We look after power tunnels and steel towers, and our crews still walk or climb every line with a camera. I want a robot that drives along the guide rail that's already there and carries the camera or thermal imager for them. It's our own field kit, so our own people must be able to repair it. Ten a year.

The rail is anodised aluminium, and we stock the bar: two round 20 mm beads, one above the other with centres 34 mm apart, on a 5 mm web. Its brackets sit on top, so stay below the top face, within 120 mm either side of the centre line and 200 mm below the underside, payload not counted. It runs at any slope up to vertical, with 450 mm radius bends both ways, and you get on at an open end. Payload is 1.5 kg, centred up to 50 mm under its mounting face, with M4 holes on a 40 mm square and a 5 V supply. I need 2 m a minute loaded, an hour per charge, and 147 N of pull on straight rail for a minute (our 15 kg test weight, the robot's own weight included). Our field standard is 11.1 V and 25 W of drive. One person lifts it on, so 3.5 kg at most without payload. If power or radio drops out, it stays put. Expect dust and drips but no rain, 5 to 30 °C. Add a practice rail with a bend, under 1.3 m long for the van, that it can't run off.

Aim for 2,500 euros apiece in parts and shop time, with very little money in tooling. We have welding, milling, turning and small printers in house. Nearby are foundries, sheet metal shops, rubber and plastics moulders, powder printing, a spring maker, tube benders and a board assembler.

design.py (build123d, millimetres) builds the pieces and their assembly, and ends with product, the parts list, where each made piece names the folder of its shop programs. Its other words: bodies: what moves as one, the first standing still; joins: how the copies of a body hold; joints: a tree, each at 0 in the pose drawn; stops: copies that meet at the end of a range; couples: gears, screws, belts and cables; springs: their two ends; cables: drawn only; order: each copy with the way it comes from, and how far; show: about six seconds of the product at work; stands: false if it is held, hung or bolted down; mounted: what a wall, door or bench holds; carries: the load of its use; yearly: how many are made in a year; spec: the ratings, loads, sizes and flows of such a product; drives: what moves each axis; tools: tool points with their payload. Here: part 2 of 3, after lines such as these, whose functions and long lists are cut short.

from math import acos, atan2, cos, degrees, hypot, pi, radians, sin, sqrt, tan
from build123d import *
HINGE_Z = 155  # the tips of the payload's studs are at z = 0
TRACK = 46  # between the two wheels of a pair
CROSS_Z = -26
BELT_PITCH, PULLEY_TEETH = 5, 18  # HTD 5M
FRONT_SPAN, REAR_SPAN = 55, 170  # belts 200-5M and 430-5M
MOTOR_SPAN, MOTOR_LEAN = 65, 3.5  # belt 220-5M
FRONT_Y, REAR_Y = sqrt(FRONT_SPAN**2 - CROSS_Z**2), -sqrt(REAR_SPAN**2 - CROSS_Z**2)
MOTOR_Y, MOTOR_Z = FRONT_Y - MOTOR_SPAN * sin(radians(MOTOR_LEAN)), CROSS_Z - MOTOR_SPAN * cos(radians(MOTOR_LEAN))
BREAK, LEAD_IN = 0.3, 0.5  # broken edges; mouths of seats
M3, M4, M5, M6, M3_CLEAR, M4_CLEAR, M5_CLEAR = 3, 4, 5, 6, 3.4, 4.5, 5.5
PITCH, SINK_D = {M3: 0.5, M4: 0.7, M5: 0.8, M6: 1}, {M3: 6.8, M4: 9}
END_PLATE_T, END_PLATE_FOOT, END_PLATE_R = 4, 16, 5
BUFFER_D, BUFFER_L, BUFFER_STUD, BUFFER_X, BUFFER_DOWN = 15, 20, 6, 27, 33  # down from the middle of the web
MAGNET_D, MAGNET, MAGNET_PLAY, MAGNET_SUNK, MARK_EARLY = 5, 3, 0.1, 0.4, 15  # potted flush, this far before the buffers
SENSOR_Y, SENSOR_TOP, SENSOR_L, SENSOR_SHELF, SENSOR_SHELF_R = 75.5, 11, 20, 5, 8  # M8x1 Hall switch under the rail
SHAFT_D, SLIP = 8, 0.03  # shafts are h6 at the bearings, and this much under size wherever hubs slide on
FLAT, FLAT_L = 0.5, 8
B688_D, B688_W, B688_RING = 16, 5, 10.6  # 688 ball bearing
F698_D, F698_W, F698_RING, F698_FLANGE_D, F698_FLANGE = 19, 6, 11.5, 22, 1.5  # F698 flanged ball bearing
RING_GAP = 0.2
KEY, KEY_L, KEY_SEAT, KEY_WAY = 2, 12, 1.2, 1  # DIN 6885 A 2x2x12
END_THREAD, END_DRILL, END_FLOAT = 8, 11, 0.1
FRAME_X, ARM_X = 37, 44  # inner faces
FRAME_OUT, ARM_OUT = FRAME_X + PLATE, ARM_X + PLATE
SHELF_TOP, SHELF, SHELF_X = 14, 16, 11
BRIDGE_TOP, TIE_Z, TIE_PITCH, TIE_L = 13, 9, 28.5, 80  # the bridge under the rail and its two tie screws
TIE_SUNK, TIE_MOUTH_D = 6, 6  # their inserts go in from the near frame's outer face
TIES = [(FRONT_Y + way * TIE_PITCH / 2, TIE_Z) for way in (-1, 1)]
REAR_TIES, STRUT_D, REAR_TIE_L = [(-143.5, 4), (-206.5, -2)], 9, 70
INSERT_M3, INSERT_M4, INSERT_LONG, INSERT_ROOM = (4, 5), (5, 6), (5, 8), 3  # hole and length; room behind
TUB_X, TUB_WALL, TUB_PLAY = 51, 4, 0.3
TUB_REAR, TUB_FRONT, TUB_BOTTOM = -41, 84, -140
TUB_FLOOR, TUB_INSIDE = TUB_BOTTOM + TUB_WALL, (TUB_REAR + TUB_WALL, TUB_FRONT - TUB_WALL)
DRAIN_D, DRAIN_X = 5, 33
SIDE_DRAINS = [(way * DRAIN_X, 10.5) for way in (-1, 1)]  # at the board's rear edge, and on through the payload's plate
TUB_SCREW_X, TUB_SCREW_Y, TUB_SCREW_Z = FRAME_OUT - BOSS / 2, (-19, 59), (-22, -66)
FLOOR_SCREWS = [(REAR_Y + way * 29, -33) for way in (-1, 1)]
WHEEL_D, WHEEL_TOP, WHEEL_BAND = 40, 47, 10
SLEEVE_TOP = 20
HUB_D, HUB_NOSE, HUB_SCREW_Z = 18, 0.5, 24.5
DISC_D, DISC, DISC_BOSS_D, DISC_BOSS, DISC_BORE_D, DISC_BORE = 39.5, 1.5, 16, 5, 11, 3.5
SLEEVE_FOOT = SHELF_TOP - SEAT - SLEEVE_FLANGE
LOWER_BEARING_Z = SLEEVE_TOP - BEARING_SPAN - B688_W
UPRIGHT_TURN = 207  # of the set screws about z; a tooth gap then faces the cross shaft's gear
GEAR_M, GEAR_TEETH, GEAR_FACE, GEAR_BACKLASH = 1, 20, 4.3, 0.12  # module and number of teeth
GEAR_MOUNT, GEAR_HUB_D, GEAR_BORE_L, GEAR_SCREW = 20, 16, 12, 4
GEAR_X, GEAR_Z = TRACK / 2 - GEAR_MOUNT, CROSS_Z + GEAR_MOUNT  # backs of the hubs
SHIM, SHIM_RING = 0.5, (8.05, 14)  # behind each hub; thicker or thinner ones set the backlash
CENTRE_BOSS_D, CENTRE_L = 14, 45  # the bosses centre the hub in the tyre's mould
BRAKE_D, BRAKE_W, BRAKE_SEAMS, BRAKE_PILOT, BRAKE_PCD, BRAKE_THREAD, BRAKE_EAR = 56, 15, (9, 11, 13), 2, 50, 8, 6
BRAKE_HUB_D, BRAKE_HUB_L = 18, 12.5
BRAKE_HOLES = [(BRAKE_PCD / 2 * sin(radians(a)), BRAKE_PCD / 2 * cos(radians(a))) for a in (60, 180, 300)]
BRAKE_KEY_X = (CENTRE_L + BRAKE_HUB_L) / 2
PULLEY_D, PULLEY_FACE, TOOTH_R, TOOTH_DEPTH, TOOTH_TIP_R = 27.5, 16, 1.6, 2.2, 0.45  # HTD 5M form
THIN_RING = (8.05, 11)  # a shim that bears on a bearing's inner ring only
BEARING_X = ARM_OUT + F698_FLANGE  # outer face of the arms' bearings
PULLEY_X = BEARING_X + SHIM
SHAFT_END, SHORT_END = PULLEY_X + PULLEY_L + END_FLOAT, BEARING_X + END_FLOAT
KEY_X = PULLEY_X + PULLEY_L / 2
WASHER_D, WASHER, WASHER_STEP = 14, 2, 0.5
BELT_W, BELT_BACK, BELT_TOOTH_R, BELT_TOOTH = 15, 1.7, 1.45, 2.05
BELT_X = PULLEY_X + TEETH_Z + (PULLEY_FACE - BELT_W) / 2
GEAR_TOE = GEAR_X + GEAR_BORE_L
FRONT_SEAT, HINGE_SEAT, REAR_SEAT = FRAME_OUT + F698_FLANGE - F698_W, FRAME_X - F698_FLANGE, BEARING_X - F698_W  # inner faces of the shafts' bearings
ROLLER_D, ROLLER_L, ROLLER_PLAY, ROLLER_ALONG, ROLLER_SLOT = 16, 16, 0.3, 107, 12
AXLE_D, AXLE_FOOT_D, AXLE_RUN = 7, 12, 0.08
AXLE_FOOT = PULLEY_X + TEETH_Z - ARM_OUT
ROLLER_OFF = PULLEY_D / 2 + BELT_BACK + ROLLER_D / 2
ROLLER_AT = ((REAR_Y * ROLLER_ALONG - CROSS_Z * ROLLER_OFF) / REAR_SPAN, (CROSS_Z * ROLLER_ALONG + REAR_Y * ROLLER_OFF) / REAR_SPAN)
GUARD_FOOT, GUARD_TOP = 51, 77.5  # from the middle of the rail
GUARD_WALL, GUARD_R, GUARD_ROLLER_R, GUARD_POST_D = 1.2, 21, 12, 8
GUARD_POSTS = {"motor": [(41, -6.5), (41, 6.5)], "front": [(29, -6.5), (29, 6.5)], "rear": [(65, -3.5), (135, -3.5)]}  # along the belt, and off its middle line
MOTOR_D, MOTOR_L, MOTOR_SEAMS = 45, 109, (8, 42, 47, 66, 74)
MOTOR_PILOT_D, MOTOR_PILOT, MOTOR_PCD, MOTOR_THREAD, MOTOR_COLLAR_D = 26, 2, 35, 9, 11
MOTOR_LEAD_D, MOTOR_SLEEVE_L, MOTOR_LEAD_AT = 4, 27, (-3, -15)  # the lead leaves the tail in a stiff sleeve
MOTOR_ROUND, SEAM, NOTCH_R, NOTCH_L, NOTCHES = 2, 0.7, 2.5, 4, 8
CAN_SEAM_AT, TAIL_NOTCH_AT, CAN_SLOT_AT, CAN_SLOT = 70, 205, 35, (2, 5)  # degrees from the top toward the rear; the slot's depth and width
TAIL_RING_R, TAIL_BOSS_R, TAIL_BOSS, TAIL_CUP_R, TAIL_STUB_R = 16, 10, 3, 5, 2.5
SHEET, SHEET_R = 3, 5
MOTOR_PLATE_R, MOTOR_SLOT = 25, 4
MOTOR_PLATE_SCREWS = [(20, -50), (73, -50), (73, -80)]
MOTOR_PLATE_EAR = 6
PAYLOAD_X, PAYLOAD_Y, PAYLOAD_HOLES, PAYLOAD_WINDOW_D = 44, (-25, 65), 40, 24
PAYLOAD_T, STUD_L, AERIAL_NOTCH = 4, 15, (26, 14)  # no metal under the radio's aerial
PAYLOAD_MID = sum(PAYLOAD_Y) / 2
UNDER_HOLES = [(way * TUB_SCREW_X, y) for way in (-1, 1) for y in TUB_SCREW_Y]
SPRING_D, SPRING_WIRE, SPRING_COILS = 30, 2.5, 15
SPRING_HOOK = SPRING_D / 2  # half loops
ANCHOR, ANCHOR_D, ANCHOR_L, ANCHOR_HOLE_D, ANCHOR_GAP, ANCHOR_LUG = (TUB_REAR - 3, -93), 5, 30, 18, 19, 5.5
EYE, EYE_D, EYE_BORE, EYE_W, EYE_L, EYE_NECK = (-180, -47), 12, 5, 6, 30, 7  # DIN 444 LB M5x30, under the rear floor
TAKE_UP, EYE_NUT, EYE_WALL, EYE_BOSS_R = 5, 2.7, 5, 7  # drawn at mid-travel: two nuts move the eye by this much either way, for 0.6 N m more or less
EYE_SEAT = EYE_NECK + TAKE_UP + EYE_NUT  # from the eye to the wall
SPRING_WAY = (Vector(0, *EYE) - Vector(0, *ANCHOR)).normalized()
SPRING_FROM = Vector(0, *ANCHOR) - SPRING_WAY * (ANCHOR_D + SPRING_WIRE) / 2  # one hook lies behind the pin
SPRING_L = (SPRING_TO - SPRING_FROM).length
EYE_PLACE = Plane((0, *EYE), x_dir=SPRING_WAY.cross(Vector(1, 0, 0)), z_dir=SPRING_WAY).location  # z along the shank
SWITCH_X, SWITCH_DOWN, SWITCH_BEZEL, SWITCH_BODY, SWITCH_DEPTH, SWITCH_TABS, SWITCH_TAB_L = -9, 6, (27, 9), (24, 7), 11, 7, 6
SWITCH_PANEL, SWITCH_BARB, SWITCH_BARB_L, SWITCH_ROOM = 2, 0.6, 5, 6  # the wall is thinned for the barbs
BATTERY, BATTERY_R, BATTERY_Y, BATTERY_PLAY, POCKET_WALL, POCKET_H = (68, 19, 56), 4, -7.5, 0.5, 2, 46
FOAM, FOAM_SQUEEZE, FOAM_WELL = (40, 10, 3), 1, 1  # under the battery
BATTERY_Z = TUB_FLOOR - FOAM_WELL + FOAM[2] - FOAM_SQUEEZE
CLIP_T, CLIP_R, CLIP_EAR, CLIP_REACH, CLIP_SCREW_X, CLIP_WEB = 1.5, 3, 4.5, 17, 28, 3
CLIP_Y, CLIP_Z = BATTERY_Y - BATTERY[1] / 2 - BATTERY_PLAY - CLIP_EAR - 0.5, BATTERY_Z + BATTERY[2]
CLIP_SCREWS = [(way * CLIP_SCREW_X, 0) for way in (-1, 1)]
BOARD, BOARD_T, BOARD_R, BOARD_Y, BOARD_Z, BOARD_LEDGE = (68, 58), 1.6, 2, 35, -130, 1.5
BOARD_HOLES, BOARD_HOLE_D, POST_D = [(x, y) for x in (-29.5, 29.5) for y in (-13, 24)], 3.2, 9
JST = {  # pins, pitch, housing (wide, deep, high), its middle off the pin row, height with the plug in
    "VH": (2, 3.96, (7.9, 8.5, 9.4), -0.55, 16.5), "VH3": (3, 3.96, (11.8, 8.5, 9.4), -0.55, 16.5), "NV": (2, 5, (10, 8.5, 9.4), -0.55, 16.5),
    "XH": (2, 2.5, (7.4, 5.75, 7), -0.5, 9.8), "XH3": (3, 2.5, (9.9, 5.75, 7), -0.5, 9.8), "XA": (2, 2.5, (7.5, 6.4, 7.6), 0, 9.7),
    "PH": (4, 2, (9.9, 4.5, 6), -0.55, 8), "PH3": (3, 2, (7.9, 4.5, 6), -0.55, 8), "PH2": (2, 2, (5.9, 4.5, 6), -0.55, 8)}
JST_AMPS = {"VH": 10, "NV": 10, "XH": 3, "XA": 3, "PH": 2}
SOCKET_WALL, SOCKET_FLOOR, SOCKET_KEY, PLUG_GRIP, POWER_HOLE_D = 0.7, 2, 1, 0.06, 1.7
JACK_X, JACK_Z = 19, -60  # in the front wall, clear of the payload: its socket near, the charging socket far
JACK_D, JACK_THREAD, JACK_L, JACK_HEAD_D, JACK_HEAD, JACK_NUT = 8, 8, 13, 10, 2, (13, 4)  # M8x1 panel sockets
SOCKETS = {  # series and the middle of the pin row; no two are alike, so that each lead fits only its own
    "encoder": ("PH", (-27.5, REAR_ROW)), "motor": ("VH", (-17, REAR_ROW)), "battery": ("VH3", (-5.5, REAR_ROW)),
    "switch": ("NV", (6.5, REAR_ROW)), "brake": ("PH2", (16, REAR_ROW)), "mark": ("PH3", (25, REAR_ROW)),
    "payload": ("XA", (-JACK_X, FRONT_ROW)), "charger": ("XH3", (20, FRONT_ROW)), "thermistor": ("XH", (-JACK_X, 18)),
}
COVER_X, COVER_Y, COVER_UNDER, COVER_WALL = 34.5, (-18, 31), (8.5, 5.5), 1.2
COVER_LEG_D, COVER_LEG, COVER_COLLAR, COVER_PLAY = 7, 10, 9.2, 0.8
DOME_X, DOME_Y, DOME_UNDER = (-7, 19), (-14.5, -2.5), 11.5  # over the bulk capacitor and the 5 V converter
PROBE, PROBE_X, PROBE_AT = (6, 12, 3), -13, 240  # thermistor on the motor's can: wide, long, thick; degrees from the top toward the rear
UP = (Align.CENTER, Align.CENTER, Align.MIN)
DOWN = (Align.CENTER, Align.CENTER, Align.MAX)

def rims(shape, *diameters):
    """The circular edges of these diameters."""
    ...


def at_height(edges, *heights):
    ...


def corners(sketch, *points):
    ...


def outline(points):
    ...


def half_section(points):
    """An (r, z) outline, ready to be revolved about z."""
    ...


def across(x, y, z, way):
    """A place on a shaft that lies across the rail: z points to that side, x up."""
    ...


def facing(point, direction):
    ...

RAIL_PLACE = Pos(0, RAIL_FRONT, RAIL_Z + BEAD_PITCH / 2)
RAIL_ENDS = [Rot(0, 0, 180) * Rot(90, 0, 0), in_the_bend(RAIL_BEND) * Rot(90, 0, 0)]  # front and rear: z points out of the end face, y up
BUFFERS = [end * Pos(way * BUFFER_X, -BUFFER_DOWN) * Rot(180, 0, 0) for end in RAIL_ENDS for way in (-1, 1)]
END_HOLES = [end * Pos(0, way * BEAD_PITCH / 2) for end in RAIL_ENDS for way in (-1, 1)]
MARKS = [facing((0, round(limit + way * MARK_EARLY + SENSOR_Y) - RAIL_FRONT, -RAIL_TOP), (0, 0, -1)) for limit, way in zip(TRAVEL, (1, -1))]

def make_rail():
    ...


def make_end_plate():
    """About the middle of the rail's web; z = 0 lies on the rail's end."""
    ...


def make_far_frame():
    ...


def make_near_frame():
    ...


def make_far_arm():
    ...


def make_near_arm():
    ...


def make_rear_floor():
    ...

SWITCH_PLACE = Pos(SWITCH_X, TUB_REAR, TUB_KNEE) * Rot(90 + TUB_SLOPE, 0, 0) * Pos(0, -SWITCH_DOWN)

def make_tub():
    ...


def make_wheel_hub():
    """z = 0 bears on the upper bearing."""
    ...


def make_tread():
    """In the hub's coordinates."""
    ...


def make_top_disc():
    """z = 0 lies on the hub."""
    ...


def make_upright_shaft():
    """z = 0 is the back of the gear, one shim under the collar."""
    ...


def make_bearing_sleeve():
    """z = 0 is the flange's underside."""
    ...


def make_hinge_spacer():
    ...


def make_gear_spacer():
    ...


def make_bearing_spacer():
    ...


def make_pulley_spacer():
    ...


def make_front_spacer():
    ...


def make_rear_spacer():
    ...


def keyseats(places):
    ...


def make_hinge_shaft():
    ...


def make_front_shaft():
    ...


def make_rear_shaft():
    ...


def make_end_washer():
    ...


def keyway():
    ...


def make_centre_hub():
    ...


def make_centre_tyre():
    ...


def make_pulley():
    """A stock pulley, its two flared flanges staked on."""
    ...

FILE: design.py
def make_belt(span):
    """Round two pulleys on the x axis, the first at the origin."""
    root = PULLEY_D / 2
    with BuildPart() as belt:
        with BuildSketch():
            with Locations((span / 2, 0)):
                SlotCenterToCenter(span, 2 * (root + BELT_BACK))
                SlotCenterToCenter(span, 2 * root, mode=Mode.SUBTRACT)
                with GridLocations(BELT_PITCH, 2 * (root - BELT_TOOTH + BELT_TOOTH_R), span // BELT_PITCH - 3, 2):  # teeth of the free runs only
                    Circle(BELT_TOOTH_R)
        extrude(amount=BELT_W)
    return belt.part


def make_roller():
    with BuildPart() as roller:
        Cylinder(ROLLER_D / 2, ROLLER_L, align=UP)
        Hole(AXLE_D / 2)
        chamfer(rims(roller, ROLLER_D, AXLE_D), BREAK)
    return roller.part


AXLE_L = AXLE_FOOT + ROLLER_L + ROLLER_PLAY


def make_roller_axle():
    with BuildPart() as axle:
        Cylinder((AXLE_D - AXLE_RUN) / 2, AXLE_L, align=UP)
        Cylinder(AXLE_FOOT_D / 2, AXLE_FOOT, align=UP)
        Hole(M4_CLEAR / 2)
        chamfer(at_height(rims(axle, AXLE_D - AXLE_RUN), AXLE_L), BREAK)
    return axle.part


# ================================================================ belt guards
def belt_guard(belt, span, foot):
    """Over two pulleys on the x axis, the first at the origin; z is the distance from the middle of the rail."""
    def plan(wall):
        with BuildSketch() as flat:
            with Locations((span / 2, 0)):
                SlotCenterToCenter(span, 2 * (GUARD_R - wall))
            if belt == "rear":  # room for the tension roller
                with Locations((ROLLER_ALONG, ROLLER_OFF)):
                    Circle(GUARD_ROLLER_R - wall)
        return flat.sketch

    with BuildPart() as guard:
        extrude(Plane.XY.offset(GUARD_FOOT) * plan(0), GUARD_TOP - GUARD_FOOT)
        extrude(Plane.XY.offset(GUARD_FOOT) * plan(GUARD_WALL), GUARD_TOP - GUARD_WALL - GUARD_FOOT, mode=Mode.SUBTRACT)
        with Locations(*[(along, off, foot) for along, off in GUARD_POSTS[belt]]):
            Cylinder(GUARD_POST_D / 2, GUARD_TOP - foot, align=UP)
            Cylinder(M4_CLEAR / 2, GUARD_TOP - foot, align=UP, mode=Mode.SUBTRACT)
    return guard.part


def make_motor_guard():
    return belt_guard("motor", MOTOR_SPAN, FRAME_OUT + SHEET)


def make_front_guard():
    return belt_guard("front", FRONT_SPAN, FRAME_OUT)


def make_rear_guard():
    return belt_guard("rear", REAR_SPAN, ARM_OUT)


# ================================================================ sheet metal
MOTOR_EARS = [(y - MOTOR_Y, z - MOTOR_Z) for y, z in MOTOR_PLATE_SCREWS]


def make_motor_plate():
    """About the motor's axis: x along the rail, y up."""
    (left, top), (right, _), (_, low) = MOTOR_EARS
    reach = MOTOR_PLATE_EAR + MOTOR_SLOT / 2
    knees = [(right + MOTOR_PLATE_EAR, low - reach), (right + MOTOR_PLATE_EAR, top + reach), (left - MOTOR_PLATE_EAR, top + reach), (left - MOTOR_PLATE_EAR, top - reach)]
    with BuildPart() as plate:
        with BuildSketch() as flat:
            add(outline([(0, 0), (0, low - reach), *knees, (-MOTOR_PLATE_R + SHEET_R, low), (-MOTOR_PLATE_R + SHEET_R, 0)]))
            fillet(corners(flat, *knees), SHEET_R)
            Circle(MOTOR_PLATE_R)
            Circle(MOTOR_PILOT_D / 2 + RING_GAP, mode=Mode.SUBTRACT)
            with PolarLocations(MOTOR_PCD / 2, 4, 45):
                Circle(M4_CLEAR / 2, mode=Mode.SUBTRACT)
            # The slots tension the motor's belt; the belt guard's screws pass through two of them
            with Locations(MOTOR_EARS + [(y - MOTOR_Y, z - MOTOR_Z) for y, z in GUARD_HOLES["motor"]]):
                SlotCenterToCenter(MOTOR_SLOT, M4_CLEAR, rotation=90, mode=Mode.SUBTRACT)
        extrude(amount=SHEET)
    return plate.part


def make_payload_plate():
    with BuildPart() as plate:
        with BuildSketch():
            with Locations((0, PAYLOAD_MID)):
                RectangleRounded(2 * PAYLOAD_X, PAYLOAD_Y[1] - PAYLOAD_Y[0], SHEET_R)
                Circle(PAYLOAD_WINDOW_D / 2, mode=Mode.SUBTRACT)
                # Payload face: four M4 clinch studs on a 40 square, so that no screw of the user's can enter the tub
                with GridLocations(PAYLOAD_HOLES, PAYLOAD_HOLES, 2, 2):
                    Circle(M4 / 2, mode=Mode.SUBTRACT)
            with Locations(SIDE_DRAINS):
                Circle(DRAIN_D / 2 + LEAD_IN, mode=Mode.SUBTRACT)
            with Locations((0, PAYLOAD_Y[1])):
                RectangleRounded(AERIAL_NOTCH[0], 2 * AERIAL_NOTCH[1], SHEET_R, mode=Mode.SUBTRACT)
        extrude(amount=PAYLOAD_T)
        with Locations(*[facing((x, y, 0), (0, 0, -1)) for x, y in UNDER_HOLES]):
            CounterSinkHole(M3_CLEAR / 2, SINK_D[M3] / 2, PAYLOAD_T, 90)
    return plate.part


def make_battery_clip():
    """y = 0 is the line of its screws; the wires come up between its two ears."""
    with BuildPart() as clip:
        with BuildSketch():
            with Locations((0, -CLIP_EAR)):
                RectangleRounded(2 * (CLIP_SCREW_X + CLIP_EAR), CLIP_EAR + CLIP_REACH, CLIP_R, align=(Align.CENTER, Align.MIN))
                RectangleRounded(2 * (CLIP_SCREW_X - CLIP_EAR), 4 * CLIP_EAR, CLIP_R, mode=Mode.SUBTRACT)
            with Locations(CLIP_SCREWS):
                Circle(M3_CLEAR / 2, mode=Mode.SUBTRACT)
        extrude(amount=CLIP_T)
    return clip.part


def make_spring():
    r, thin = SPRING_D / 2, SPRING_WIRE / 5
    with BuildPart() as spring:
        with Locations((0, 0, SPRING_HOOK)):
            Cylinder(r, SPRING_L - 2 * SPRING_HOOK, align=UP)
            Cylinder(r - SPRING_WIRE, SPRING_L - 2 * SPRING_HOOK, align=UP, mode=Mode.SUBTRACT)
        with Locations((0, 0, r - thin), (0, 0, SPRING_L - r + thin)):
            Torus(r - 2 * thin, thin, rotation=(90, 0, 0))
    return spring.part


def board_outline():
    with BuildSketch() as flat:
        RectangleRounded(*BOARD, BOARD_R)
        with Locations(BOARD_HOLES):
            Circle(BOARD_HOLE_D / 2, mode=Mode.SUBTRACT)
    return flat.sketch


def make_board():
    with BuildPart() as board:
        extrude(board_outline(), BOARD_T)
        for series, at in SOCKETS.values():
            if series.startswith(("VH", "NV")):  # the power sockets' pins
                with Locations((*at, BOARD_T)), GridLocations(JST[series][1], 0, JST[series][0], 1):
                    Hole(POWER_HOLE_D / 2)
    return board.part


def make_board_cover():
    """z = 0 lies on the board; the board's four screws go through its legs."""
    (rear, front), (high, low) = COVER_Y, COVER_UNDER

    def over(lift):
        """All that lies under a plane this far over the roof's underside."""
        return Plane.YZ * outline([(rear, 0), (front, 0), (front, low + lift), (rear, high + lift)])

    def openings(more):
        """For the front sockets, and running out at the front edge."""
        with BuildSketch() as plan:
            for series, (x, y) in (SOCKETS["thermistor"], SOCKETS["charger"]):
                _, _, (wide, deep, _), off, _ = JST[series]
                with Locations((x, front)):
                    Rectangle(wide + 2 * more, front - y - off + deep / 2 + more, align=(Align.CENTER, Align.MAX))
        return plan.sketch

    dome, dome_at = (DOME_X[1] - DOME_X[0], DOME_Y[1] - DOME_Y[0]), (sum(DOME_X) / 2, sum(DOME_Y) / 2)
    with BuildPart() as cover:
        extrude(over(COVER_WALL), COVER_X, both=True)
        extrude(openings(COVER_PLAY + COVER_WALL), COVER_COLLAR)
        with Locations(dome_at):
            Box(*(size + 2 * COVER_WALL for size in dome), DOME_UNDER + COVER_WALL, align=UP)
            Box(*dome, DOME_UNDER, align=UP, mode=Mode.SUBTRACT)
        extrude(over(0), COVER_X, both=True, mode=Mode.SUBTRACT)
        extrude(openings(COVER_PLAY), COVER_COLLAR, mode=Mode.SUBTRACT)
        with Locations(BOARD_HOLES):
            Cylinder(COVER_LEG_D / 2, COVER_LEG, align=UP)
            Cylinder(M3_CLEAR / 2, COVER_LEG, align=UP, mode=Mode.SUBTRACT)
        chamfer(at_height(rims(cover, M3_CLEAR), COVER_LEG), BREAK)
    return cover.part


# ================================================================ bought units
def make_mitre_gear():
    """z = 0 is the back of the hub; a tooth and the set screw lie toward +x."""
    pitch_r = GEAR_M * GEAR_TEETH / 2
    cone, pressure = pitch_r * sqrt(2), radians(20)

    def on_back_cone(height, side=0.0, scale_by=1.0):
        """A point of the back cone, height above the pitch circle, drawn toward the apex."""
        return Vector((pitch_r + height / sqrt(2)) * scale_by, side * scale_by, GEAR_MOUNT + (height / sqrt(2) - pitch_r) * scale_by)

    def flank(height, way, scale_by):
        """The involute flank of a tooth gap."""
        r, base = cone + height, cone * cos(pressure)
        roll = sqrt(max(r**2 / base**2 - 1, 0))
        half = (pi * GEAR_M + GEAR_BACKLASH) / (4 * cone) + roll - atan2(roll, 1) - (tan(pressure) - pressure)
        return on_back_cone(r * cos(half) - cone, way * r * sin(half), scale_by)

    def gap(scale_by):
        root, low, mid, tip = -1.25 * GEAR_M, -0.7 * GEAR_M, 0.2 * GEAR_M, 1.3 * GEAR_M
        with BuildLine() as line:
            for way in (-1, 1):
                Line(flank(root, way, scale_by), flank(low, way, scale_by))
                ThreePointArc(*[flank(h, way, scale_by) for h in (low, mid, tip)])
            for h in (root, tip):
                Line(flank(h, -1, scale_by), flank(h, 1, scale_by))
        return Face(line.wire())

    toe = 1 - GEAR_FACE / cone
    heel_tip, toe_tip = on_back_cone(GEAR_M), on_back_cone(GEAR_M, 0, toe)
    with BuildPart() as cutter:
        loft([gap(1.1), gap(0.55)], ruled=True)
    with BuildPart() as gear:
        revolve(half_section([(SHAFT_D / 2, 0), (GEAR_HUB_D / 2, 0), (GEAR_HUB_D / 2, GEAR_MOUNT - 2 * pitch_r + GEAR_HUB_D / 2), (heel_tip.X, heel_tip.Z), (toe_tip.X, toe_tip.Z),
                              (toe_tip.X - toe_tip.Z + GEAR_BORE_L, GEAR_BORE_L), (SHAFT_D / 2, GEAR_BORE_L)]), Axis.Z)
        chamfer(at_height(rims(gear, SHAFT_D, GEAR_HUB_D), 0), BREAK)
        with PolarLocations(0, GEAR_TEETH, 180 / GEAR_TEETH):
            add(cutter.part, mode=Mode.SUBTRACT)
        with Locations(across(0, 0, GEAR_SCREW, 1)):
            Cylinder(M4 / 2, GEAR_HUB_D, align=UP, mode=Mode.SUBTRACT)
    return gear.part


def make_motor_case():
    """z = 0 is the mounting face; x is up. Planetary gearbox 47 long, motor 52, encoder cap 10."""
    r, tail = MOTOR_D / 2, -MOTOR_L
    with BuildPart() as case:
        Cylinder(r, MOTOR_L, align=DOWN)
        fillet(at_height(rims(case, MOTOR_D), tail), MOTOR_ROUND)
        for depth in MOTOR_SEAMS:  # front cap, gearbox, adapter, and the flux ring on the can
            revolve(half_section([(r + 0.1 - SEAM, -depth), (r + 0.1, -depth - SEAM), (r + 0.1, -depth + SEAM)]), Axis.Z, mode=Mode.SUBTRACT)
        with Locations((0, 0, -MOTOR_SEAMS[0] + 1)):
            with PolarLocations(r, NOTCHES, 180 / NOTCHES):  # notches for the gearbox's own screws
                Cylinder(NOTCH_R, NOTCH_L, align=UP, mode=Mode.SUBTRACT)
        revolve(half_section([(TAIL_RING_R, tail), (TAIL_RING_R + 1, tail), (TAIL_RING_R + 1, tail + 1), (TAIL_RING_R, tail + 1)]), Axis.Z, mode=Mode.SUBTRACT)
        revolve(half_section([(0, tail), (TAIL_BOSS_R, tail), (TAIL_BOSS_R - 1, tail - TAIL_BOSS), (TAIL_CUP_R, tail - TAIL_BOSS), (TAIL_CUP_R, tail - 1),
                              (TAIL_STUB_R, tail - 1), (TAIL_STUB_R, tail - TAIL_BOSS - 1), (0, tail - TAIL_BOSS - 1)]), Axis.Z)
        with Locations((0, 0, tail)):
            with PolarLocations(r, 1, CAN_SEAM_AT):  # the rolled can's seam
                Box(SEAM, SEAM, MOTOR_L - MOTOR_SEAMS[2], rotation=(0, 0, 45), align=UP, mode=Mode.SUBTRACT)
            with PolarLocations(r, 1, TAIL_NOTCH_AT):  # the notch that clocks the cap
                Cylinder(NOTCH_R, NOTCH_L, align=UP, mode=Mode.SUBTRACT)
        with Locations((0, 0, -MOTOR_SEAMS[4])), PolarLocations(r, 1, CAN_SLOT_AT):  # the gap in the flux ring
            Box(*CAN_SLOT, MOTOR_SEAMS[4] - MOTOR_SEAMS[3], align=UP, mode=Mode.SUBTRACT)
        with Locations((*MOTOR_LEAD_AT, tail + 1)):
            Cylinder(MOTOR_LEAD_D / 2, MOTOR_SLEEVE_L + 1, align=DOWN)
        Cylinder(MOTOR_PILOT_D / 2, MOTOR_PILOT, align=UP)
        with Locations((0, 0, MOTOR_PILOT)):
            Hole(MOTOR_COLLAR_D / 2 + SLIP, MOTOR_PILOT + MOTOR_SEAMS[0])
        with PolarLocations(MOTOR_PCD / 2, 4, 45):
            Cylinder(M4 / 2, MOTOR_THREAD, align=DOWN, mode=Mode.SUBTRACT)
    return case.part


def make_motor_output():
    with BuildPart() as shaft:
        with Locations((0, 0, -MOTOR_SEAMS[0])):
            Cylinder(MOTOR_COLLAR_D / 2, MOTOR_SEAMS[0] + PULLEY_X - FRAME_OUT, align=UP)
        Cylinder((SHAFT_D - SLIP) / 2, SHAFT_END - FRAME_OUT, align=UP)
        chamfer(at_height(rims(shaft, SHAFT_D - SLIP), SHAFT_END - FRAME_OUT), LEAD_IN)
        with Locations((0, 0, SHAFT_END - FRAME_OUT)):
            Hole(M3 / 2, END_THREAD)
        extrude(keyseats([KEY_X - FRAME_OUT]), KEY, mode=Mode.SUBTRACT)
    return shaft.part


def make_brake_stator():
    """z = 0 is the mounting face; x is up. Its recess centres on the flange of the shaft's bearing."""
    r = BRAKE_D / 2
    with BuildPart() as stator:
        Cylinder(r, BRAKE_W, align=DOWN)
        CounterBoreHole(BRAKE_HUB_D / 2 + RING_GAP, F698_FLANGE_D / 2 + SLIP, BRAKE_PILOT)
        chamfer(at_height(rims(stator, BRAKE_D, F698_FLANGE_D + 2 * SLIP), 0), BREAK)
        for depth in BRAKE_SEAMS:  # coil body, armature, friction disc, end plate
            revolve(half_section([(r + 0.1 - SEAM, -depth), (r + 0.1, -depth - SEAM), (r + 0.1, -depth + SEAM)]), Axis.Z, mode=Mode.SUBTRACT)
        with Locations(*[(z, -y) for y, z in BRAKE_HOLES]):
            Hole(M3 / 2, BRAKE_THREAD)
    return stator.part


def make_brake_hub():
    with BuildPart() as hub:
        Cylinder(BRAKE_HUB_D / 2, BRAKE_HUB_L, align=UP)
        Hole(SHAFT_D / 2)
        chamfer(rims(hub, SHAFT_D), BREAK)
        extrude(keyway(), BRAKE_HUB_L, mode=Mode.SUBTRACT)
    return hub.part


def make_hall_switch():
    """z = 0 is the sensing face."""
    with BuildPart() as switch:
        Cylinder(JACK_D / 2, SENSOR_L, align=DOWN)
        chamfer(rims(switch, JACK_D), LEAD_IN)
    return switch.part


def make_thermistor():
    """About the motor's axis, which is z; its hollow face lies on the can."""
    wide, long, thick = PROBE
    with BuildPart() as probe:
        Box(MOTOR_D / 2 + thick, wide, long, align=(Align.MIN, Align.CENTER, Align.CENTER))
        Cylinder(MOTOR_D / 2, long, mode=Mode.SUBTRACT)
        Box(MOTOR_D / 2, wide, long, mode=Mode.SUBTRACT)
    return probe.part


def make_buffer():
    """z = 0 lies on the end plate."""
    with BuildPart() as buffer:
        Cylinder(BUFFER_D / 2, BUFFER_L, align=UP)
        Cylinder(M4 / 2, BUFFER_STUD, align=DOWN)
    return buffer.part


def make_rod(d, length):
    """A magnet or a clinch stud, standing on z = 0."""
    with BuildPart() as rod:
        Cylinder(d / 2, length, align=UP)
    return rod.part


def make_ring(bore, outside, width):
    """A bearing's ring, a washer or a shim, standing on z = 0."""
    with BuildPart() as ring:
        Cylinder(outside / 2, width, align=UP)
        Hole(bore / 2)
    return ring.part


def make_flanged_ring():
    """z = 0 is the flange's outer face."""
    with BuildPart() as ring:
        Cylinder(F698_D / 2, F698_W, align=UP)
        Cylinder(F698_FLANGE_D / 2, F698_FLANGE, align=UP)
        Hole(F698_RING / 2 + RING_GAP)
        chamfer(at_height(rims(ring, F698_D), F698_W), BREAK)
    return ring.part


def make_key():
    """In its shaft's coordinates."""
    with BuildPart() as key:
        extrude(keyseats([0]), KEY)
    return key.part


def make_battery():
    with BuildPart() as pack:
        Box(*BATTERY, align=UP)
        fillet(pack.edges().filter_by(Axis.X), BATTERY_R)
    return pack.part


def make_foam_pad():
    with BuildPart() as pad:
        Box(*FOAM, align=UP)
    return pad.part


def make_switch():
    """z = 0 is the panel's face."""
    with BuildPart() as switch:
        Box(*SWITCH_BEZEL, 1, align=UP)
        Box(SWITCH_BODY[0] - TUB_PLAY, SWITCH_BODY[1] - TUB_PLAY, SWITCH_DEPTH, align=DOWN)
        rocker = SWITCH_BODY[0] / 2 - 1
        extrude(Plane.XZ * outline([(-rocker, 1), (rocker, 1), (rocker, 1.5), (0, 1.8), (-rocker, 3)]), SWITCH_BODY[1] / 2, both=True)
        for way in (-1, 1):
            side, tip = way * (SWITCH_BODY[0] - TUB_PLAY) / 2, way * (SWITCH_BODY[0] / 2 + SWITCH_BARB)
            extrude(Plane.XZ * outline([(side, -SWITCH_PANEL), (tip, -SWITCH_PANEL), (side, -SWITCH_PANEL - SWITCH_BARB_L)]), SWITCH_BODY[1] / 4, both=True)
        with Locations((0, 0, -SWITCH_DEPTH)):
            with GridLocations(SWITCH_TABS, 0, 2, 1):
                Box(0.8, 4.8, SWITCH_TAB_L, align=DOWN)
    return switch.part


def make_panel_socket(contacts):
    """z = 0 is the panel's face: a 5.5 x 2.1 barrel socket with one hole, or an M8 socket with three."""
    with BuildPart() as socket:
        Cylinder(JACK_HEAD_D / 2, JACK_HEAD, align=UP)
        Cylinder(JACK_D / 2, JACK_THREAD, align=DOWN)
        Cylinder(3.25, JACK_L, align=DOWN)
        with Locations((0, 0, JACK_HEAD)):
            with PolarLocations(1.7 if contacts > 1 else 0, contacts):
                Hole(0.5 if contacts > 1 else 2.8, 9)
    return socket.part


def plug_section(series, grip=0):
    """The plug, with the rib that keys it."""
    _, _, (wide, deep, _), off, _ = JST[series]
    with BuildSketch(Plane.XY.offset(SOCKET_FLOOR)) as section:
        with Locations((0, off)):
            Rectangle(wide - 2 * SOCKET_WALL + grip, deep - 2 * SOCKET_WALL + grip)
            Rectangle(SOCKET_KEY, deep / 2, align=(Align.CENTER, Align.MIN))
    return section.sketch


def make_socket(series):
    """z = 0 lies on the board, under the middle of the pin row."""
    _, _, housing, off, _ = JST[series]
    with BuildPart() as socket:
        with Locations((0, off)):
            Box(*housing, align=UP)
        extrude(plug_section(series), housing[2], mode=Mode.SUBTRACT)
    return socket.part


def make_plug(series):
    """In its socket's coordinates."""
    with BuildPart() as plug:
        extrude(plug_section(series, PLUG_GRIP), JST[series][4] - SOCKET_FLOOR)
        chamfer(at_height(plug.edges(), SOCKET_FLOOR), BREAK)
    return plug.part


def make_eye_bolt():
    """The eye at the origin, its hole along x; the shank, threaded up to the neck, points to -z."""
    with BuildPart() as bolt:
        Cylinder(EYE_D / 2, EYE_W, rotation=(0, 90, 0))
        with Locations((0, 0, -EYE_BORE / 2)):
            Cylinder(M5 / 2, EYE_L - EYE_BORE / 2, align=DOWN)
        Cylinder(EYE_BORE / 2, EYE_W, rotation=(0, 90, 0), mode=Mode.SUBTRACT)
    return bolt.part


# ================================================================ standard parts
BUTTON_HEADS = {M3: (5.7, 1.65, 2), M4: (7.6, 2.2, 2.5), M5: (9.5, 2.75, 3)}  # ISO 7380: across, high, key
COUNTERSUNK_HEADS = {M3: (6.72, 2, 1.3), M4: (8.96, 2.5, 1.8)}  # ISO 10642: across, key, its depth
CAP_HEAD, WASHER_M4, WASHER_M5 = (7, 4, 3), (4.3, 9, 0.8), (5.3, 10, 1)  # ISO 4762 M4; ISO 7089


def hex_socket(key, top):
    with BuildSketch(Plane.XY.offset(top)) as socket:
        RegularPolygon(key / 2, 6, major_radius=False)
    return socket.sketch


def make_button_screw(d, length):
    head_d, head, key = BUTTON_HEADS[d]
    with BuildPart() as screw:
        with BuildSketch(Plane.XZ):
            with BuildLine():
                Polyline((0.4 * head_d / 2, head), (0, head), (0, -length), (d / 2, -length), (d / 2, 0), (head_d / 2, 0), (head_d / 2, 0.15 * head))
                RadiusArc((head_d / 2, 0.15 * head), (0.4 * head_d / 2, head), -0.6 * head_d)
            make_face()
        revolve(axis=Axis.Z)
        extrude(hex_socket(key, head), -0.6 * head, mode=Mode.SUBTRACT)
    return screw.part


def make_countersunk_screw(d, length):
    head_d, key, socket = COUNTERSUNK_HEADS[d]
    with BuildPart() as screw:
        revolve(half_section([(0, 0), (0, -length), (d / 2, -length), (d / 2, (d - head_d) / 2), (head_d / 2, 0)]), Axis.Z)
        extrude(hex_socket(key, 0), -socket, mode=Mode.SUBTRACT)
    return screw.part


def make_cap_screw(length):
    head_d, head, key = CAP_HEAD
    with BuildPart() as screw:
        Cylinder(head_d / 2, head, align=UP)
        Cylinder(M4 / 2, length, align=DOWN)
        chamfer(at_height(rims(screw, head_d), head), BREAK)
        extrude(hex_socket(key, head), -head / 2, mode=Mode.SUBTRACT)
    return screw.part


def make_set_screw(length):
    with BuildPart() as screw:
        Cylinder(M4 / 2, length, align=DOWN)
        chamfer(at_height(rims(screw, M4), -length), 0.45)
        extrude(hex_socket(2, 0), -1.9, mode=Mode.SUBTRACT)
    return screw.part


def make_nut(d, key, height):
    with BuildPart() as nut:
        extrude(hex_socket(key, 0), height)
        Hole(d / 2)
    return nut.part


def make_insert(d, hole, length):
    with BuildPart() as insert:
        Cylinder(hole / 2, length, align=DOWN)
        Hole(d / 2)
    return insert.part


def make_dowel(d, length):
    with BuildPart() as dowel:
        Cylinder(d / 2, length, align=UP)
        chamfer(rims(dowel, d), LEAD_IN)
    return dowel.part


# ================================================================ places
HINGE = Pos(0, 0, HINGE_Z)
SIDES = (-1, 1)  # near, far
FLIP = Rot(180, 0, 0)
HINGE_AXIS, FRONT_AXIS, REAR_AXIS, MOTOR_AXIS = (0, 0), (FRONT_Y, CROSS_Z), (REAR_Y, CROSS_Z), (MOTOR_Y, MOTOR_Z)
BELT_ENDS = {"motor": (MOTOR_AXIS, FRONT_AXIS), "front": (FRONT_AXIS, HINGE_AXIS), "rear": (HINGE_AXIS, REAR_AXIS)}


def on(axis, way, x=0):
    """On a cross axis, x out from the middle on that side, facing outward. The front shaft stands with its set screws down."""
    return HINGE * across(way * x, *axis, way) * Rot(0, 0, 180 if axis == FRONT_AXIS else 0)


def along_belt(first, second, x, way=1):
    return HINGE * Plane((x, *first), x_dir=(0, second[0] - first[0], second[1] - first[1]), z_dir=(way, 0, 0)).location


def beside_belt(first, second, along, off):
    """The (y, z) of a place along a belt and off its middle line."""
    lean = atan2(second[1] - first[1], second[0] - first[0])
    return first[0] + along * cos(lean) - off * sin(lean), first[1] + along * sin(lean) + off * cos(lean)


def set_screw_at(z, length):
    return across(SHAFT_D / 2 - FLAT + length, 0, z, 1)


UPRIGHTS = [HINGE * Pos(way * TRACK / 2, y, 0) * Rot(0, 0, UPRIGHT_TURN) for y in (FRONT_Y, REAR_Y) for way in SIDES]
GEARS = [u * Pos(0, 0, GEAR_Z) * FLIP for u in UPRIGHTS] + [on(axis, way, GEAR_X) for axis in (FRONT_AXIS, REAR_AXIS) for way in SIDES]
PULLEY_ENDS = [(MOTOR_AXIS, 1), (FRONT_AXIS, 1), (FRONT_AXIS, -1), (HINGE_AXIS, -1), (HINGE_AXIS, 1), (REAR_AXIS, 1)]
GUARD_HOLES = {belt: [beside_belt(*BELT_ENDS[belt], *at) for at in posts] for belt, posts in GUARD_POSTS.items()}
SHAFT_ENDS = [on(axis, way, SHAFT_END) for axis, way in PULLEY_ENDS] + [on(REAR_AXIS, -1, SHORT_END)]
SMALL_BEARINGS = [u * Pos(0, 0, z) for u in UPRIGHTS for z in (LOWER_BEARING_Z, SLEEVE_TOP - B688_W)]
FLANGED_BEARINGS = [place for way in SIDES for place in (
    on(FRONT_AXIS, way, FRONT_SEAT + F698_W) * FLIP, on(HINGE_AXIS, way, HINGE_SEAT),
    on(HINGE_AXIS, way, BEARING_X) * FLIP, on(REAR_AXIS, way, BEARING_X) * FLIP)]
MOTOR = on(MOTOR_AXIS, 1, FRAME_OUT)
PROBE_PLACE = across(PROBE_X, *MOTOR_AXIS, 1) * Rot(0, 0, PROBE_AT)
UNDER_SCREWS = [HINGE * Pos(way * TUB_SCREW_X, y, TUB_FLOOR) * FLIP for way in SIDES for y in TUB_SCREW_Y]
FRONT_SCREWS = [HINGE * facing((way * TUB_SCREW_X, TUB_INSIDE[1], z), (0, 1, 0)) for way in SIDES for z in TUB_SCREW_Z]
POSTS = [HINGE * Pos(x, BOARD_Y + y, BOARD_Z) for x, y in BOARD_HOLES]
CLIP = HINGE * Pos(0, CLIP_Y, CLIP_Z)
RAIL, EYE_BOLT, SENSOR = HINGE * RAIL_PLACE, HINGE * EYE_PLACE, HINGE * Pos(0, SENSOR_Y, SHELF_TOP - SHELF)
JACKS = [HINGE * facing((way * JACK_X, TUB_FRONT, JACK_Z), (0, 1, 0)) for way in SIDES]
HEADERS = {series: [HINGE * Pos(x, BOARD_Y + y, BOARD_Z + BOARD_T) for kind, (x, y) in SOCKETS.values() if kind == series] for series in JST}

if __name__ == "__main__":
    hub, tread, disc, upright, sleeve = make_wheel_hub(), make_tread(), make_top_disc(), make_upright_shaft(), make_bearing_sleeve()
    gear, pulley, key, end_washer = make_mitre_gear(), make_pulley(), make_key(), make_end_washer()
    bearing_spacer, gear_spacer, hinge_spacer = make_bearing_spacer(), make_gear_spacer(), make_hinge_spacer()
    pulley_spacer, front_spacer, rear_spacer, thin_shim = make_pulley_spacer(), make_front_spacer(), make_rear_spacer(), make_ring(*THIN_RING, SHIM)
    end_plate, buffer, plate_screw, magnet = make_end_plate(), make_buffer(), make_button_screw(M5, 16), make_rod(MAGNET_D, MAGNET)
    small_inner, small_outer = make_ring(SHAFT_D, B688_RING, B688_W), make_ring(B688_RING + 2 * RING_GAP, B688_D, B688_W)
    flanged_inner, flanged_outer = make_ring(SHAFT_D, F698_RING, F698_W), make_flanged_ring()

    m3x6, m3x8, under_screw, tie_screw = make_button_screw(M3, 6), make_button_screw(M3, 8), make_countersunk_screw(M3, 12), make_cap_screw(TIE_L)
    m4x10, m4x12, floor_screw = make_button_screw(M4, 10), make_button_screw(M4, 12), make_countersunk_screw(M4, 12)
    rear_tie_screw, cover_screw = make_cap_screw(REAR_TIE_L), make_button_screw(M3, 16)
    guard_screw, rear_guard_screw = make_button_screw(M4, 40), make_button_screw(M4, 35)
    gear_screw, hub_screw, washer, shim = make_set_screw(4), make_set_screw(5), make_ring(*WASHER_M4), make_ring(*SHIM_RING, SHIM)
    small_insert, large_insert, long_insert = make_insert(M3, *INSERT_M3), make_insert(M4, *INSERT_M4), make_insert(M4, *INSERT_LONG)
    socket_nut, lock_nut, stud = make_nut(JACK_D, *JACK_NUT), make_nut(M5, 8, EYE_NUT), make_rod(M4, STUD_L)
    sockets, plugs = ({series: make(series) for series in JST} for make in (make_socket, make_plug))
    assembly = Compound(children=[
        RAIL * make_rail(),  # Rail-1
        *[RAIL * place * end_plate for place in RAIL_ENDS],  # End plate
        *[RAIL * place * Pos(0, 0, END_PLATE_T) * plate_screw for place in END_HOLES],  # Plate screw
        *[RAIL * place * buffer for place in BUFFERS],  # Buffer
        *[RAIL * place * Pos(0, 0, -MAGNET - MAGNET_SUNK) * magnet for place in MARKS],  # Magnet
        HINGE * make_near_frame(),  # Near frame-1
        HINGE * make_far_frame(),  # Far frame-1
        HINGE * make_tub(),  # Tub-1
        HINGE * make_near_arm(),  # Near arm-1
        HINGE * make_far_arm(),  # Far arm-1
        HINGE * make_rear_floor(),  # Rear floor-1
        *[u * Pos(0, 0, SLEEVE_TOP) * hub for u in UPRIGHTS],  # Wheel hub
        *[u * Pos(0, 0, SLEEVE_TOP) * tread for u in UPRIGHTS],  # Tread
        *[u * Pos(0, 0, WHEEL_TOP - DISC) * disc for u in UPRIGHTS],  # Top disc
        *[u * Pos(0, 0, WHEEL_TOP - DISC_BORE) * m4x12 for u in UPRIGHTS],  # Wheel screw
        *[u * set_screw_at(HUB_SCREW_Z, 5) * hub_screw for u in UPRIGHTS],  # Hub set screw
        *[u * Pos(0, 0, GEAR_Z) * upright for u in UPRIGHTS],  # Upright shaft
        *[u * Pos(0, 0, SLEEVE_FOOT) * sleeve for u in UPRIGHTS],  # Bearing sleeve
        *[place * small_inner for place in SMALL_BEARINGS],  # Wheel bearing inner ring
        *[place * small_outer for place in SMALL_BEARINGS],  # Wheel bearing outer ring
        *[u * Pos(0, 0, LOWER_BEARING_Z + B688_W) * bearing_spacer for u in UPRIGHTS],  # Bearing spacer
        on(HINGE_AXIS, -1, CENTRE_L / 2) * bearing_spacer,  # Bearing spacer-5
        *[on(FRONT_AXIS, way, FRONT_SEAT + F698_W) * pulley_spacer for way in SIDES],  # Pulley spacer
        *[place * gear for place in GEARS],  # Mitre gear
        *[place * FLIP * shim for place in GEARS],  # Shim
        *[place * set_screw_at(GEAR_SCREW, 4) * gear_screw for place in GEARS],  # Gear set screw
        *[on(axis, 1, SHIM - GEAR_X) * gear_spacer for axis in (FRONT_AXIS, REAR_AXIS)],  # Gear spacer
        *[on(FRONT_AXIS, way, GEAR_TOE) * front_spacer for way in SIDES],  # Front spacer
        *[on(REAR_AXIS, way, GEAR_TOE) * rear_spacer for way in SIDES],  # Rear spacer
        on(FRONT_AXIS, 1) * make_front_shaft(),  # Front shaft-1
        on(HINGE_AXIS, 1) * make_hinge_shaft(),  # Hinge shaft-1
        on(REAR_AXIS, 1) * make_rear_shaft(),  # Rear shaft-1
        *[place * flanged_inner for place in FLANGED_BEARINGS],  # Shaft bearing inner ring
        *[place * flanged_outer for place in FLANGED_BEARINGS],  # Shaft bearing outer ring
        on(HINGE_AXIS, 1) * make_centre_hub(),  # Centre hub-1
        on(HINGE_AXIS, 1) * make_centre_tyre(),  # Centre tyre-1
        on(HINGE_AXIS, 1, FRAME_X) * make_brake_stator(),  # Brake stator-1
        on(HINGE_AXIS, 1, CENTRE_L / 2) * make_brake_hub(),  # Brake hub-1
        *[on(at, 1, FRAME_OUT) * under_screw for at in BRAKE_HOLES],  # Brake screw
        on(HINGE_AXIS, 1, HINGE_SEAT - SHIM) * thin_shim,  # Thin shim-1
        *[on(axis, way, BEARING_X) * thin_shim for axis, way in PULLEY_ENDS[3:]],  # Thin shim
        *[on(HINGE_AXIS, way, HINGE_SEAT + F698_W) * hinge_spacer for way in SIDES],  # Hinge spacer
        *[on(axis, way, PULLEY_X) * pulley for axis, way in PULLEY_ENDS],  # Pulley
        *[on(axis, way, KEY_X) * key for axis, way in PULLEY_ENDS],  # Key
        *[on(HINGE_AXIS, 1, x) * key for x in (0, BRAKE_KEY_X)],  # Key
        *[place * end_washer for place in SHAFT_ENDS],  # End washer
        *[place * Pos(0, 0, WASHER) * m3x8 for place in SHAFT_ENDS],  # End screw
        along_belt(MOTOR_AXIS, FRONT_AXIS, BELT_X) * make_belt(MOTOR_SPAN),  # Motor belt-1
        along_belt(FRONT_AXIS, HINGE_AXIS, -BELT_X - BELT_W) * make_belt(FRONT_SPAN),  # Front belt-1
        along_belt(HINGE_AXIS, REAR_AXIS, BELT_X) * make_belt(REAR_SPAN),  # Rear belt-1
        on(ROLLER_AT, 1, ARM_OUT) * make_roller_axle(),  # Roller axle-1
        on(ROLLER_AT, 1, ARM_OUT + AXLE_FOOT + ROLLER_PLAY / 2) * make_roller(),  # Roller-1
        on(ROLLER_AT, 1, ARM_OUT + AXLE_L + WASHER_M4[2]) * make_button_screw(M4, 35),  # Roller screw-1
        on(ROLLER_AT, 1, ARM_X - WASHER_M4[2]) * FLIP * make_nut(M4, 7, 5),  # Roller nut-1
        *[on(ROLLER_AT, 1, x) * washer for x in (ARM_OUT + AXLE_L, ARM_X - WASHER_M4[2])],  # Washer
        MOTOR * make_motor_case(),  # Motor case-1
        MOTOR * make_motor_output(),  # Motor output-1
        HINGE * Plane.YZ.offset(FRAME_OUT).location * Pos(MOTOR_AXIS) * make_motor_plate(),  # Motor plate-1
        *[MOTOR * Pos(0, 0, SHEET) * place * m4x10 for place in PolarLocations(MOTOR_PCD / 2, 4, 45)],  # Motor screw
        *[on(at, 1, FRAME_OUT + SHEET) * washer for at in MOTOR_PLATE_SCREWS],  # Washer
        *[on(at, 1, FRAME_OUT + SHEET + WASHER_M4[2]) * m4x10 for at in MOTOR_PLATE_SCREWS],  # Motor screw
        *[on(at, 1, FRAME_OUT) * large_insert for at in MOTOR_PLATE_SCREWS],  # M4 insert
        *[on(at, 1, FRAME_OUT) * large_insert for at in GUARD_HOLES["motor"]],  # M4 insert
        *[on(at, -1, FRAME_OUT) * large_insert for at in GUARD_HOLES["front"]],  # M4 insert
        *[on(at, 1, ARM_OUT) * large_insert for at in GUARD_HOLES["rear"]],  # M4 insert
        along_belt(*BELT_ENDS["motor"], 0) * make_motor_guard(),  # Motor guard-1
        along_belt(*BELT_ENDS["front"], 0, -1) * make_front_guard(),  # Front guard-1
        along_belt(*BELT_ENDS["rear"], 0) * make_rear_guard(),  # Rear guard-1
        *[on(at, 1, GUARD_TOP) * guard_screw for at in GUARD_HOLES["motor"]],  # Guard screw
        *[on(at, -1, GUARD_TOP) * guard_screw for at in GUARD_HOLES["front"]],  # Guard screw
        *[on(at, 1, GUARD_TOP) * rear_guard_screw for at in GUARD_HOLES["rear"]],  # Rear guard screw
        *[on(at, way, ARM_X) * long_insert for way in SIDES for at in FLOOR_SCREWS],  # Long insert
        *[on(at, -1, FRAME_OUT - TIE_SUNK) * long_insert for at in TIES],  # Long insert
        *[on(at, 1, -SHELF_X) * long_insert for at in REAR_TIES],  # Long insert
        *[on(at, 1, FRAME_OUT) * washer for at in TIES],  # Washer
        *[on(at, 1, FRAME_OUT + WASHER_M4[2]) * tie_screw for at in TIES],  # Tie screw
        *[on(at, 1, ARM_OUT) * washer for at in REAR_TIES],  # Washer
        *[on(at, 1, ARM_OUT + WASHER_M4[2]) * rear_tie_screw for at in REAR_TIES],  # Rear tie screw
        *[on(at, way, ARM_OUT) * floor_screw for way in SIDES for at in FLOOR_SCREWS],  # Floor screw
        on(ANCHOR, 1, -ANCHOR_L / 2) * make_dowel(ANCHOR_D, ANCHOR_L),  # Spring pin-1
        EYE_BOLT * FLIP * make_eye_bolt(),  # Eye bolt-1
        *[EYE_BOLT * Pos(0, 0, z) * lock_nut for z in (EYE_SEAT - EYE_NUT, EYE_SEAT + EYE_WALL + WASHER_M5[2])],  # Lock nut
        EYE_BOLT * Pos(0, 0, EYE_SEAT + EYE_WALL) * make_ring(*WASHER_M5),  # Eye washer-1
        HINGE * Plane(SPRING_FROM, x_dir=SPRING_WAY.cross(Vector(1, 0, 0)), z_dir=SPRING_WAY).location * make_spring(),  # Spring-1
        *[place * small_insert for place in UNDER_SCREWS + FRONT_SCREWS + POSTS],  # M3 insert
        *[CLIP * Pos(at) * small_insert for at in CLIP_SCREWS],  # M3 insert
        *[place * Pos(0, 0, TUB_WALL + PAYLOAD_T) * under_screw for place in UNDER_SCREWS],  # Under screw
        *[place * Pos(0, 0, TUB_WALL) * m3x8 for place in FRONT_SCREWS],  # Front screw
        *[place * Pos(0, 0, BOARD_T + COVER_LEG) * cover_screw for place in POSTS],  # Cover screw
        *[CLIP * Pos(*at, CLIP_T) * m3x6 for at in CLIP_SCREWS],  # Small screw
        HINGE * Pos(0, 0, TUB_BOTTOM - PAYLOAD_T) * make_payload_plate(),  # Payload plate-1
        *[HINGE * Pos(0, PAYLOAD_MID, TUB_BOTTOM) * place * FLIP * stud for place in GridLocations(PAYLOAD_HOLES, PAYLOAD_HOLES, 2, 2)],  # Payload stud
        HINGE * Pos(0, BATTERY_Y, TUB_FLOOR - FOAM_WELL) * make_foam_pad(),  # Foam pad-1
        HINGE * Pos(0, BATTERY_Y, BATTERY_Z) * make_battery(),  # Battery-1
        CLIP * make_battery_clip(),  # Battery clip-1
        HINGE * Pos(0, BOARD_Y, BOARD_Z) * make_board(),  # Board-1
        HINGE * Pos(0, BOARD_Y, BOARD_Z + BOARD_T) * make_board_cover(),  # Board cover-1
        HINGE * PROBE_PLACE * make_thermistor(),  # Motor thermistor-1
        *[place * sockets["VH"] for place in HEADERS["VH"]],  # VH socket
        *[place * sockets["VH3"] for place in HEADERS["VH3"]],  # VH3 socket
        *[place * sockets["NV"] for place in HEADERS["NV"]],  # NV socket
        *[place * sockets["XH"] for place in HEADERS["XH"]],  # XH socket
        *[place * sockets["XH3"] for place in HEADERS["XH3"]],  # XH3 socket
        *[place * sockets["XA"] for place in HEADERS["XA"]],  # XA socket
        *[place * sockets["PH"] for place in HEADERS["PH"]],  # PH socket
        *[place * sockets["PH3"] for place in HEADERS["PH3"]],  # PH3 socket
        *[place * sockets["PH2"] for place in HEADERS["PH2"]],  # PH2 socket
        *[place * plugs["VH"] for place in HEADERS["VH"]],  # VH plug
        *[place * plugs["VH3"] for place in HEADERS["VH3"]],  # VH3 plug
        *[place * plugs["NV"] for place in HEADERS["NV"]],  # NV plug
        *[place * plugs["XH"] for place in HEADERS["XH"]],  # XH plug
        *[place * plugs["XH3"] for place in HEADERS["XH3"]],  # XH3 plug
        *[place * plugs["XA"] for place in HEADERS["XA"]],  # XA plug
        *[place * plugs["PH"] for place in HEADERS["PH"]],  # PH plug
        *[place * plugs["PH3"] for place in HEADERS["PH3"]],  # PH3 plug
        *[place * plugs["PH2"] for place in HEADERS["PH2"]],  # PH2 plug
        HINGE * SWITCH_PLACE * make_switch(),  # Main switch-1
        JACKS[0] * make_panel_socket(3),  # Payload socket-1
        JACKS[1] * make_panel_socket(1),  # Charging socket-1
        *[place * Pos(0, 0, -TUB_WALL) * FLIP * socket_nut for place in JACKS],  # Socket nut
        HINGE * Pos(0, SENSOR_Y, SENSOR_TOP) * make_hall_switch(),  # Hall switch-1
        *[SENSOR * Pos(0, 0, z) * socket_nut for z in (-JACK_NUT[1], SENSOR_SHELF)],  # Socket nut
    ])


# ================================================================ product
def copies(name, *numbers):
    return [f"{name}-{n}" for n in numbers]


def point(x, y, z):
    return [x, y, z + HINGE_Z]


def made(name, material, finish, **more):
    return {name: {"folder": name.lower().replace(" ", "_"), "material": material, "finish": finish, **more}}


def tapped(d, pitch, start, end, male=False):
    return {"male": male, "d": d, "pitch": pitch, "from": list(start), "to": list(end)}


ALUMINIUM, SHEET_ALUMINIUM, STAINLESS = "aluminium 6061-T6", "aluminium 5052-H32", "stainless steel 303"
BLACK = "#262626 plastic"
GEARMOTOR = "DC gear motor 45 mm, 12 V 25 W, 30 rpm 3 N m, with Hall encoder"
BRAKE = "flat spring-applied power-off brake 56 x 15, bore 8, 1.3 N m, 12 V, 1.5 W to hold (16 W for 0.2 s to release)"
F698 = "flanged ball bearing F698ZZ 8x19x6"
X, Y, Z = [1, 0, 0], [0, 1, 0], [0, 0, 1]
SET_SCREW_WAY = [cos(radians(UPRIGHT_TURN)), sin(radians(UPRIGHT_TURN)), 0]
WHEELS = ["front near wheel", "front far wheel", "rear near wheel", "rear far wheel"]

pieces = {
    **made("Rail", "aluminium 6063-T6", "#d2d2d2 anodised aluminium"),
    **made("End plate", SHEET_ALUMINIUM, "aluminium"),
    **made("Near frame", "PETG", "clear"),
    **made("Far frame", "PETG", BLACK),
    **made("Near arm", "PETG", "clear"),
    **made("Far arm", "PETG", BLACK),
    **made("Tub", "PETG", BLACK),
    **made("Rear floor", "PETG", BLACK),
    **made("Motor guard", "PETG", BLACK),
    **made("Front guard", "PETG", BLACK),
    **made("Rear guard", "PETG", BLACK),
    **made("Wheel hub", ALUMINIUM, "aluminium"),
    **made("Tread", "rubber CR", "#2c7a34 rubber"),
    **made("Top disc", ALUMINIUM, "#a9aed2 anodised aluminium"),
    **made("Upright shaft", STAINLESS, "stainless steel"),
    **made("Bearing sleeve", ALUMINIUM, "#2a7ba8 anodised aluminium"),
    **made("Front shaft", STAINLESS, "stainless steel"),
    **made("Hinge shaft", STAINLESS, "stainless steel"),
    **made("Rear shaft", STAINLESS, "stainless steel"),
    **made("Hinge spacer", ALUMINIUM, "aluminium"),
    **made("Gear spacer", ALUMINIUM, "aluminium"),
    **made("Bearing spacer", ALUMINIUM, "aluminium"),
    **made("Pulley spacer", ALUMINIUM, "aluminium"),
    **made("Front spacer", ALUMINIUM, "aluminium"),
    **made("Rear spacer", ALUMINIUM, "aluminium"),
    **made("End washer", ALUMINIUM, "aluminium"),
    **made("Centre hub", ALUMINIUM, "aluminium"),
    **made("Centre tyre", "rubber CR", "#2c7a34 rubber"),
    **made("Roller", "acetal (POM)", BLACK),
    **made("Roller axle", STAINLESS, "stainless steel"),
    **made("Motor plate", SHEET_ALUMINIUM, "aluminium"),
    **made("Payload plate", SHEET_ALUMINIUM, "aluminium"),
    **made("Battery clip", SHEET_ALUMINIUM, "aluminium"),
    **made("Spring", "spring steel", "blackened steel"),
    **made("Board", "FR4", "black"),
    **made("Board cover", "PA12", BLACK),
    "Motor case": {"bought": GEARMOTOR, "material": "steel", "finish": "#4fc4bf paint", "grams": 680,
                   "threads": [tapped(M4, PITCH[M4], p.position, p.position - (0, 0, MOTOR_THREAD)) for p in PolarLocations(MOTOR_PCD / 2, 4, 45)]},
    "Motor output": {"bought": GEARMOTOR, "material": "steel", "finish": "steel", "grams": 20,
                     "threads": [tapped(M3, PITCH[M3], (0, 0, SHAFT_END - FRAME_OUT), (0, 0, SHAFT_END - FRAME_OUT - END_THREAD))]},
    "Brake stator": {"bought": BRAKE, "material": "steel", "finish": "blackened steel", "grams": 160,
                     "threads": [tapped(M3, PITCH[M3], (z, -y, 0), (z, -y, -BRAKE_THREAD)) for y, z in BRAKE_HOLES]},
    "Brake hub": {"bought": BRAKE, "material": "steel", "finish": "steel", "grams": 19},
    "Hall switch": {"bought": "Hall proximity switch M8x1 x 20, 5 V, open collector", "material": "brass", "finish": "nickel", "grams": 6,
                    "threads": [tapped(JACK_D, 1, (0, 0, 0), (0, 0, -SENSOR_L), male=True)]},
    "Motor thermistor": {"bought": "NTC surface thermistor 10k, 150 C, in an aluminium saddle 12 x 6 x 3, with leads", "material": "aluminium", "finish": "aluminium", "grams": 1},
    "Magnet": {"bought": "MAGNET 5x3"},
    "Buffer": {"bought": "rubber buffer 15 x 20 with steel stud M4 x 6", "material": "rubber", "finish": "black rubber", "grams": 6,
               "threads": [tapped(M4, PITCH[M4], (0, 0, 0), (0, 0, -BUFFER_STUD), male=True)]},
    "Pulley": {"bought": "timing pulley HTD 18-5M-15, flanged, bore 8 H7 with keyway", "material": ALUMINIUM, "finish": "#4a4a4a anodised aluminium", "grams": 26},
    "Mitre gear": {"bought": "mitre gear, module 1, 20 teeth, bore 8 H7, case-hardened", "material": "case-hardening steel 16MnCr5", "finish": "#b8202a paint", "grams": 16,
                   "threads": [tapped(M4, PITCH[M4], (GEAR_HUB_D / 2, 0, GEAR_SCREW), (SHAFT_D / 2, 0, GEAR_SCREW))]},
    "Motor belt": {"bought": "timing belt HTD 220-5M-15", "material": "rubber", "finish": "black rubber", "grams": 12},
    "Front belt": {"bought": "timing belt HTD 200-5M-15", "material": "rubber", "finish": "black rubber", "grams": 11},
    "Rear belt": {"bought": "timing belt HTD 430-5M-15", "material": "rubber", "finish": "black rubber", "grams": 24},
    "Wheel bearing inner ring": {"bought": "BEARING 688"},
    "Wheel bearing outer ring": {"bought": "BEARING 688"},
    "Shaft bearing inner ring": {"bought": F698, "material": "steel", "finish": "steel", "grams": 2},
    "Shaft bearing outer ring": {"bought": F698, "material": "steel", "finish": "steel", "grams": 6},
    "Shim": {"bought": "shim ring DIN 988 8x14x0.5", "material": "steel", "finish": "steel", "grams": 0.4},
    "Thin shim": {"bought": "shim ring 8x11x0.5", "material": "steel", "finish": "steel", "grams": 0.2},
    "Key": {"bought": "parallel key DIN 6885 A 2x2x12", "material": "steel", "finish": "steel", "grams": 0.4},
    "Eye bolt": {"bought": "eye bolt DIN 444 LB M5x30", "material": "steel", "finish": "blackened steel", "grams": 7,
                 "threads": [tapped(M5, PITCH[M5], (0, 0, -EYE_NECK), (0, 0, -EYE_L), male=True)]},
    "Battery": {"bought": "lithium-ion battery pack 3S1P 18650, 11.1 V 2.6 Ah 10 A, with protection board and 10k thermistor", "material": "PVC", "finish": "light grey plastic", "grams": 155},
    "Foam pad": {"bought": "self-adhesive foam pad 40 x 10 x 3", "material": "foam", "finish": "black foam", "grams": 0.3},
    "Main switch": {"bought": "snap-in rocker switch 27 x 9, 24 V 10 A", "material": "PA6", "finish": "#b01015 plastic", "grams": 4},
    **{f"{series} {part}": {"bought": f"JST {series[:2]} {part}, {JST[series][0]} pins, {JST_AMPS[series[:2]]} A", "material": "PA6", "finish": "white plastic", "grams": 0.5}
       for series in JST for part in ("socket", "plug")},
    "Charging socket": {"bought": "JACK 5.5x2.1"},
